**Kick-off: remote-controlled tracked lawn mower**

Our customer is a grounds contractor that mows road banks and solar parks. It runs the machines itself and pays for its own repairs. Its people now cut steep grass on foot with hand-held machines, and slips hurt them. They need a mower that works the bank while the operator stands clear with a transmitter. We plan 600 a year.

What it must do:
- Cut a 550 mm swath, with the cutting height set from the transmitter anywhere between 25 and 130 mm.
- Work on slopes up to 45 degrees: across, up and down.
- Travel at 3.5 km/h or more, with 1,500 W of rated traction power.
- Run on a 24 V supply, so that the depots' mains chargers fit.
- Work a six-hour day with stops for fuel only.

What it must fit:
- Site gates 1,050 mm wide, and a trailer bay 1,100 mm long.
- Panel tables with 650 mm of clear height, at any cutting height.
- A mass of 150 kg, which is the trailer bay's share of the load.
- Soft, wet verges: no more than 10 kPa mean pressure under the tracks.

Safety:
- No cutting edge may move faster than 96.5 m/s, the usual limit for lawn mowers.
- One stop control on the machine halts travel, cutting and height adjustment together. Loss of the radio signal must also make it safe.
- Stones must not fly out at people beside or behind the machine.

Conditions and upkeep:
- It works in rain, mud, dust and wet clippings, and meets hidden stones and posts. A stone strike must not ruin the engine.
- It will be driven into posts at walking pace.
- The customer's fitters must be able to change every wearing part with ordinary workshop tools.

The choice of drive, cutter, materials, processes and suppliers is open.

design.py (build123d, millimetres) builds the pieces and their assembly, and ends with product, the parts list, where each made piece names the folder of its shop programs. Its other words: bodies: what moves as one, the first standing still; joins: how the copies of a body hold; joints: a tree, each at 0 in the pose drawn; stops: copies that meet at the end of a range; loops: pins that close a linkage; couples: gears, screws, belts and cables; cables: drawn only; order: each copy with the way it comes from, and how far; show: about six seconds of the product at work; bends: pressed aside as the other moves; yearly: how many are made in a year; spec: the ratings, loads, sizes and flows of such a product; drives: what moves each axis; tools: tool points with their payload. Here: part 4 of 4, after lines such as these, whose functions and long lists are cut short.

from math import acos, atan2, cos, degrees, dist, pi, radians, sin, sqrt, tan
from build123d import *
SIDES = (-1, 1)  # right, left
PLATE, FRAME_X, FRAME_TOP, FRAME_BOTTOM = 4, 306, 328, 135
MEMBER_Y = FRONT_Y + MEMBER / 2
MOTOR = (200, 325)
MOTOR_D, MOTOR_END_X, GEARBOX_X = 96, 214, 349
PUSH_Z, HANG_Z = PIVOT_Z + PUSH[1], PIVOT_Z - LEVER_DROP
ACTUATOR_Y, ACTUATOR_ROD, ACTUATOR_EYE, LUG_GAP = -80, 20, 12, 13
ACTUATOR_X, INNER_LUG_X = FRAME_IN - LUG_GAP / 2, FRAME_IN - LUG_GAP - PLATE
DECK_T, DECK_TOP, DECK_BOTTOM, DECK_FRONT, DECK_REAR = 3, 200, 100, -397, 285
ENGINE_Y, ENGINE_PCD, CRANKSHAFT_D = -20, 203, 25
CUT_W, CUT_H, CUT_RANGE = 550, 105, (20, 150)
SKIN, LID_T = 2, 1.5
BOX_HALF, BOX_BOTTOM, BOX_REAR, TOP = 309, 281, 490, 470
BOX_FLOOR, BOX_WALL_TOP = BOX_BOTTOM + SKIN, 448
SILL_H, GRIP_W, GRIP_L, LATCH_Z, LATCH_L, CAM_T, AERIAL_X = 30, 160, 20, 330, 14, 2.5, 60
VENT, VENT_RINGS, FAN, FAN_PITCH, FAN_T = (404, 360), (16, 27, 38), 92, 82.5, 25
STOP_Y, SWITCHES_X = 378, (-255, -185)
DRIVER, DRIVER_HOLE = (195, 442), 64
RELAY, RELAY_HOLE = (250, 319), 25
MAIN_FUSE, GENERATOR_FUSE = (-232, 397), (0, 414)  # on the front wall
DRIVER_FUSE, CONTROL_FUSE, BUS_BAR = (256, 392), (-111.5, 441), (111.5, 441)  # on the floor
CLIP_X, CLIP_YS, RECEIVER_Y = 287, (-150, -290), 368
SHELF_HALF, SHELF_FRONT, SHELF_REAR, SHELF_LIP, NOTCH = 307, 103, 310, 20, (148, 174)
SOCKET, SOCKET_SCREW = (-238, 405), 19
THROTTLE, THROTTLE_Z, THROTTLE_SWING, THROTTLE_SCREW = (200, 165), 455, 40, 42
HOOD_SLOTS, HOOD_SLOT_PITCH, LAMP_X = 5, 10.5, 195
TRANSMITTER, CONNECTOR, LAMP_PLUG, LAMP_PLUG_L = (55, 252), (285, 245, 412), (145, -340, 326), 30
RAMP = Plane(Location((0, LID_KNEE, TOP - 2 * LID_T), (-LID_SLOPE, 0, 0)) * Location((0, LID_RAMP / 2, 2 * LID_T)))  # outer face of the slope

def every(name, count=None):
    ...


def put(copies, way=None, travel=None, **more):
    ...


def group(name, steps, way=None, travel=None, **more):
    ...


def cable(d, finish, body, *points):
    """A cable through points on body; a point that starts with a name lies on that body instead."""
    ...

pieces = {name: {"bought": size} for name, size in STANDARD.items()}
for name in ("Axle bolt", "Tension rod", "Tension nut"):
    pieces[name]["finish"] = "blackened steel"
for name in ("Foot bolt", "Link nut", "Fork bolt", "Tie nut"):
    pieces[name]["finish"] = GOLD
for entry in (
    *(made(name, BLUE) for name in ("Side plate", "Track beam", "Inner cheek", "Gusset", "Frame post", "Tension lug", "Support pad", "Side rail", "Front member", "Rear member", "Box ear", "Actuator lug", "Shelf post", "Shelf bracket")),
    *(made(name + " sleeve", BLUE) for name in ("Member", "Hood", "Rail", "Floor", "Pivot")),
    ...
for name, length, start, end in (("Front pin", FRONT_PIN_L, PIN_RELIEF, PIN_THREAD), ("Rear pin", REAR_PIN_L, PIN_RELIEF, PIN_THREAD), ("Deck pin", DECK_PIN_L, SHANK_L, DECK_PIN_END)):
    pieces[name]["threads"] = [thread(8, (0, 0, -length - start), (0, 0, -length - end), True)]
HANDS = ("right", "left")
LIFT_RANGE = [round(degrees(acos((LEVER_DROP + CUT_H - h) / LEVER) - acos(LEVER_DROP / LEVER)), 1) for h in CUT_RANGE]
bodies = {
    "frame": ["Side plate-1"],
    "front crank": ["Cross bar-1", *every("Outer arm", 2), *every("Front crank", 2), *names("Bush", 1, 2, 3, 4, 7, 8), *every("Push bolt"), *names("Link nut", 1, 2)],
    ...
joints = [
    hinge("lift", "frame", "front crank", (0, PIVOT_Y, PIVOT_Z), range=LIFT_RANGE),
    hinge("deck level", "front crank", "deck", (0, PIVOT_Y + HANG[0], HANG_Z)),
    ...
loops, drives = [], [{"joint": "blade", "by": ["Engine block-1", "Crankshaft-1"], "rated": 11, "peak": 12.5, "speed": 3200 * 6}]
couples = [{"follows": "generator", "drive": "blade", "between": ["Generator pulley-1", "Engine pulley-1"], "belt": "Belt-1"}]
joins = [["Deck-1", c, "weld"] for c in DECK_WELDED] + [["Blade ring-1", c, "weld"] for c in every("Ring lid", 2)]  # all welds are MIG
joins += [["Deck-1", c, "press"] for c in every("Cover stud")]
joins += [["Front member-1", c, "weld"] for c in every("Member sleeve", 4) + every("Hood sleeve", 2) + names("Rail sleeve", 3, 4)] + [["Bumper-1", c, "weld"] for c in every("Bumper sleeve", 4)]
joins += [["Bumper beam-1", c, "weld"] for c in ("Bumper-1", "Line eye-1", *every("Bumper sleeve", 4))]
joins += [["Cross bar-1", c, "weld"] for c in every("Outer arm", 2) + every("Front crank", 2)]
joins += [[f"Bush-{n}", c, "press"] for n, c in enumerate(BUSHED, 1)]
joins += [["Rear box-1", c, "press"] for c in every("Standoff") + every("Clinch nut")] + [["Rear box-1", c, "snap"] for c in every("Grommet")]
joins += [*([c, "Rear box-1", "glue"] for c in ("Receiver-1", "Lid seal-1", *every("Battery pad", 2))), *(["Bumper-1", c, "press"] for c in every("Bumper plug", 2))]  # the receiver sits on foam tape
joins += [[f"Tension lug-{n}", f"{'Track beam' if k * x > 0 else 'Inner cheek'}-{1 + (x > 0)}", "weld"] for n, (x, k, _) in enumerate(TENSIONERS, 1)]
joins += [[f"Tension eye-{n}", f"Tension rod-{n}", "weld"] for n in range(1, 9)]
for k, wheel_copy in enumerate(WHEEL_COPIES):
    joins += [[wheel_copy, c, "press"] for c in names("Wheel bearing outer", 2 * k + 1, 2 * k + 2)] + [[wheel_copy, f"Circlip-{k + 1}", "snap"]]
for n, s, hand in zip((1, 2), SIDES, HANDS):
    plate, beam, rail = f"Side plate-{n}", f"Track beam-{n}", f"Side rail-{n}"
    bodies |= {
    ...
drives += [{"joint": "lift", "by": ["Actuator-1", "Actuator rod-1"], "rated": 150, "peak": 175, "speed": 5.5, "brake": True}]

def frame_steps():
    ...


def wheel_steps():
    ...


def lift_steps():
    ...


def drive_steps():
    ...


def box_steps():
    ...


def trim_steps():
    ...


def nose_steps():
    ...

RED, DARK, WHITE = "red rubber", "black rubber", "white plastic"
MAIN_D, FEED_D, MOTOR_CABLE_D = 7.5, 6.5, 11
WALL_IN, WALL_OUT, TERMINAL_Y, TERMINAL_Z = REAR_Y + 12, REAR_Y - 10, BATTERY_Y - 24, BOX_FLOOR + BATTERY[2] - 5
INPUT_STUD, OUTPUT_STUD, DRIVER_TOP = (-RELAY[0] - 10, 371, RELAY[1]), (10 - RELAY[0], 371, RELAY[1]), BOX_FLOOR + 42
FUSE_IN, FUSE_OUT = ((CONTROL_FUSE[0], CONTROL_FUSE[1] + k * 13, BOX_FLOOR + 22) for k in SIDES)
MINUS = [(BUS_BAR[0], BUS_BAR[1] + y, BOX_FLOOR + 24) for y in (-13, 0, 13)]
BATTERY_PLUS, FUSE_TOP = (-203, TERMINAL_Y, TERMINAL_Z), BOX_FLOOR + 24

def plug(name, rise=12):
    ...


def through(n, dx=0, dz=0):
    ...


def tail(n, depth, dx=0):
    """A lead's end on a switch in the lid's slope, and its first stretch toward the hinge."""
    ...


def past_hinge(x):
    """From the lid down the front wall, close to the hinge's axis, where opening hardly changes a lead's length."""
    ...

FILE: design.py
def on_deck(x, y, z):
    return ("deck", x, ENGINE_Y + y, DECK_TOP + z)


cables = [
    cable(MAIN_D, DARK, "frame", (-50, TERMINAL_Y, TERMINAL_Z), (0, TERMINAL_Y, 452), (50, TERMINAL_Y, TERMINAL_Z)),
    cable(MAIN_D, RED, "frame", BATTERY_PLUS, (-222, 334, 447), (MAIN_FUSE[0], 333, 434), (MAIN_FUSE[0], 332, MAIN_FUSE[1] + 19)),
    cable(MAIN_D, RED, "frame", *tail(0, 36, 6), *past_hinge(-248), (-250, 340, 410), (-246, 356, 388), (MAIN_FUSE[0], 341, MAIN_FUSE[1] - 12)),
    cable(MAIN_D, RED, "frame", *tail(0, 36, -6), *past_hinge(-265), (-269, 333, 404), (-273, 352, 372), (-272, 372, 342), INPUT_STUD),
    cable(FEED_D, RED, "frame", (GENERATOR_FUSE[0] - 12, 341, GENERATOR_FUSE[1]), (-20, 354, 436), (-26, 358, 456), (-60, 358, 460), (-170, 352, 460), (-192, 338, 456), BATTERY_PLUS),
    cable(FEED_D, RED, "frame", OUTPUT_STUD, (-241, 386, 321), (13 - DRIVER_FUSE[0], DRIVER_FUSE[1], FUSE_TOP)),
    cable(FEED_D, RED, "frame", OUTPUT_STUD, (-234, 398, 336), (-200, 414, 346), (0, 412, 348), (200, 414, 346), (236, 402, 332), (DRIVER_FUSE[0] - 13, DRIVER_FUSE[1], FUSE_TOP)),
    cable(FEED_D, RED, "frame", OUTPUT_STUD, (-236, 394, 350), (-200, 408, 364), (0, 408, 366), (200, 408, 364), (234, 396, 350), (240, 380, 328), (240, 363, RELAY[1])),
    *(cable(FEED_D, RED, "frame", (s * (DRIVER_FUSE[0] + 13), DRIVER_FUSE[1], FUSE_TOP), (s * 269, 402, 320), (s * 266, 418, 320), (s * (DRIVER[0] + 56), 424, 308)) for s in SIDES),
    cable(MAIN_D, DARK, "frame", (203, TERMINAL_Y, TERMINAL_Z), (228, 342, 446), (240, 385, 420), (215, 440, 385), (140, 454, 362), (114, 454, 335), MINUS[2]),
    cable(FEED_D, DARK, "frame", MINUS[1], (116, 441, 328), (140, 441, 340), (160, 442, DRIVER_TOP)),
    cable(FEED_D, DARK, "frame", MINUS[1], (104, 443, 336), (70, 446, 356), (-110, 446, 356), (-148, 444, 344), (-160, 442, DRIVER_TOP)),
    cable(3, RED, "frame", INPUT_STUD, (-254, 394, 330), (-225, 420, 334), (-135, 426, 332), FUSE_IN),
    cable(3, RED, "frame", *tail(1, 34, -4), ("lid", -232, 404, 458), *past_hinge(-240), (-240, 352, 420), (-230, 398, 400), (-190, 446, 372), (-124, 456, 336), FUSE_OUT),
    cable(3, RED, "frame", *tail(1, 34, 4), ("lid", -236, 402, 461), *past_hinge(-256), (-257, 348, 402), (-236, 395, 382), (-200, 426, 372), (-90, 424, 366), *plug("supply")[::-1]),
    cable(3, DARK, "frame", MINUS[0], (100, 428, 334), (60, 428, 342), (-20, 426, 342), *[(x + 4, y, z) for x, y, z in plug("supply")[::-1]]),
    cable(4, DARK, "frame", ("lid", 0, STOP_Y, TOP - 40), ("lid", 0, STOP_Y + 6, 412), (6, 430, 396), (0, 472, 388), (-20, 450, 372), (-24, 420, 350), *plug("stop")[::-1]),  # with a loop for the lid
    cable(4, DARK, "frame", *plug("contactor"), (-70, 404, 334), (-210, 402, 334), (-246, 388, 334), (-250, 361, 331)),
    cable(4, DARK, "frame", *plug("starter"), (80, 404, 334), (210, 402, 334), (246, 385, 334), (250, 353, 331)),
    cable(4, WHITE, "frame", *plug("receiver"), (-14, 442, 340), (0, 400, 330), (0, RECEIVER_Y + 14, BOX_FLOOR + 15)),
    cable(3, DARK, "frame", *(("lid", *(round(v, 1) for v in RAMP.from_local_coords((x, -up, -depth)))) for x, up, depth in ((AERIAL_X, 0, 16), (AERIAL_X - 12, 6, 28), (20, 26, 22))),
          ("lid", 19, 385, 456), ("lid", 19, 358, 459), (22, 346, 438), (29, 348, 400), (26, 345, 335), (10, 334, 300), (0, RECEIVER_Y - 24, BOX_FLOOR + 8)),  # the aerial's coaxial lead
    cable(3, RED, "frame", FUSE_OUT, (-126, 460, 340), (-220, 450, 376), (-268, 390, 414), (-282, 345, 420), through(0, -5, -1)[0]),
    cable(3, DARK, "frame", MINUS[2], (100, 460, 340), (60, 464, 362), (-200, 462, 364), (-262, 436, 376), (-276, 380, 404), (-286, 345, 418), through(0, -5, -1)[0]),
    cable(6, DARK, "frame", *through(0, -5, -1), (-296, 270, 430), (-280, 200, 432), (-244, 160, 412), (SOCKET[0], SHELF_FRONT + 28, SOCKET[1])),
    # the leads to the deck hang in loops, long enough for its lowest place
    cable(5, DARK, "frame", *plug("ignition"), (4, 380, 345), *through(2), (-45, 294, 354), (-150, 270, 385), (-195, 170, 385), on_deck(-185, 100, 125), on_deck(-135, 72, 108), on_deck(-87.5, 60, 110)),
    cable(5, DARK, "frame", (THROTTLE[0], THROTTLE[1] + 20, THROTTLE_Z - 14), (200, 232, 424), (197, 262, 388), (191, 220, 352), (196, 100, 358), on_deck(190, 25, 135), on_deck(160, -15, 118), on_deck(150, -40, 115)),  # throttle
    cable(6, DARK, "deck", on_deck(-38, -222, 138), on_deck(-38, -236, 150), on_deck(-33, -238, 178), on_deck(-28, -224, 192)),  # the spark plug's lead
]
for k, finish, right, left in ((1, RED, [(GENERATOR_FUSE[0] + 12, 341, GENERATOR_FUSE[1]), (8, 364, 412), (-8, 372, 398), (-17, 354, 390)], [(260, 363, RELAY[1]), (256, 390, 338), (200, 406, 354), (60, 406, 361), (18, 385, 381)]),
                               (-1, DARK, [MINUS[0], (104, 424, 336), (60, 418, 360), (-10, 404, 374), (-18, 380, 378)], [MINUS[0], (110, 418, 334), (60, 406, 354), (18, 385, 374)])):
    z = 3.5 * k  # plus above minus: the generator's pair, then the starter's lead and the engine's earth
    cables += [
        cable(FEED_D, finish, "frame", *right, *through(5, 0, z), (-50, 268, 410 + z), (-115, 245, 408 + z), on_deck(-125, 227, 168 + z), on_deck(-75, 227, 132 + z), on_deck(-28, 227, 127 + z)),
        cable(FEED_D, finish, "frame", *left, *through(6, 0, z), (70, 275, 412 + z), (150, 250, 425 + z), (172, 160, 410 + z), (228, 80, 385 + z), on_deck(215, 35, 115 + z), on_deck(137, 20, 100 + z)),
    ]
for n, s, hand in zip((0, 1), SIDES, HANDS):
    x, rail_top = s * ACTUATOR_X, FRAME_TOP + 3.2
    cables += [
        cable(4, WHITE, "frame", *plug(f"{hand} driver"), (s * 100, 466, 334), (s * (DRIVER[0] - 56), 450, 312)),
        cable(3, DARK, "frame", *plug(f"{hand} fan"), (s * 130, 476, 338), (s * 240, 474, 346), (s * (BOX_HALF - SKIN - FAN_T), 448, 360)),
        cable(MOTOR_CABLE_D, DARK, "frame", (s * 244, 428, DRIVER_TOP), (s * 250, 408, 360), (s * 254, 370, 368), *through(1 + 2 * n), (s * 248, 275, 354), (s * 244, MOTOR[0] + MOTOR_D / 2, MOTOR[1])),
        cable(4, DARK, "frame", *plug(f"{hand} lamp"), (s * 100, 416, 378), (s * 225, 406, 390), (s * 270, 375, 420), (s * 280, 345, 426)),
        cable(4, DARK, "frame", *plug(f"{hand} actuator"), (s * 96, 418, 386), (s * 225, 406, 396), (s * 272, 378, 426), (s * 280, 345, 426)),
        cable(9, DARK, "frame", (s * 280, 345, 426), *through(4 * n, -s * 3), (s * CONNECTOR[0], CONNECTOR[1] + 24, CONNECTOR[2])),
        cable(8, DARK, "frame", (s * CONNECTOR[0], CONNECTOR[1] - 24, CONNECTOR[2]), (s * 272, 175, 398), (s * 266, 135, 372), (s * 285, 85, 340), (x, 0, 335), (x, -42, 352), (x, -56, 395),
              (f"{hand} actuator", x, ACTUATOR_Y - 8, PUSH_Z + 42)),
        cable(4, DARK, "frame", (x, 0, 335), (s * 280, -50, rail_top), (s * 280, -105, rail_top), *((s * CLIP_X, y, rail_top) for y in CLIP_YS), (s * CLIP_X, -335, rail_top),
              (s * 276, -356, 334), (s * 240, -352, 326), (s * 195, *LAMP_PLUG[1:]), (s * (LAMP_PLUG[0] + LAMP_PLUG_L / 2), *LAMP_PLUG[1:])),
        cable(4, DARK, "frame", (s * (LAMP_PLUG[0] - LAMP_PLUG_L / 2), *LAMP_PLUG[1:]), (s * 116, -339, 330), (s * 116, -337, 350), (s * 146, -338, 358), (s * (LAMP_X - 33), MEMBER_Y + 40, 358)),
    ]

product = {
    "name": "Radio-controlled tracked mower",
    "yearly": 600,
    "pieces": pieces,
    "bodies": bodies,
    "joins": joins,
    "joints": joints,
    "loops": loops,
    "couples": couples,
    "drives": drives,
    "stops": [{"joint": joint, "at": at, "between": pair} for joint, end, pair in (
        ("lid", 90, ["Lid-1", "Rear box-1"]), ("latch", 90, ["Latch knob-1", "Latch body-1"]), ("throttle", 2 * THROTTLE_SWING, ["Throttle lever-1", "Throttle housing-1"])) for at in (0, end)],
    "bends": [["Lid seal-1", "Lid-1"]],
    "tools": [{"on": "Blade-1", "at": [0, ENGINE_Y, CUT_H], "payload_kg": 0}],
    "cables": cables,
    "order": [*group("frame", frame_steps()), *nose_steps(), *wheel_steps(), *drive_steps(), *lift_steps(), *box_steps(),
              put(every("Track", 2), in_place="wound"),  # endless: levered on with the idlers slid inward
              *trim_steps()],
    "show": [
        {"move": {"lift": LIFT_RANGE[1]}, "seconds": 1},
        {"move": {"blade": 720, "lift": LIFT_RANGE[0]}, "seconds": 1.5},
        {"light": True, "move": {"blade": 2520, "right drive": 360, "left drive": 360}, "seconds": 2, "steady": True},
        {"move": {"blade": 3600, "right drive": 540, "left drive": 180, "lift": 0}, "seconds": 1.5, "steady": True},
    ],
    "spec": {"size": [960, 1000, None], "grams": 150000, "volts": 24, "watts": 1500},
}
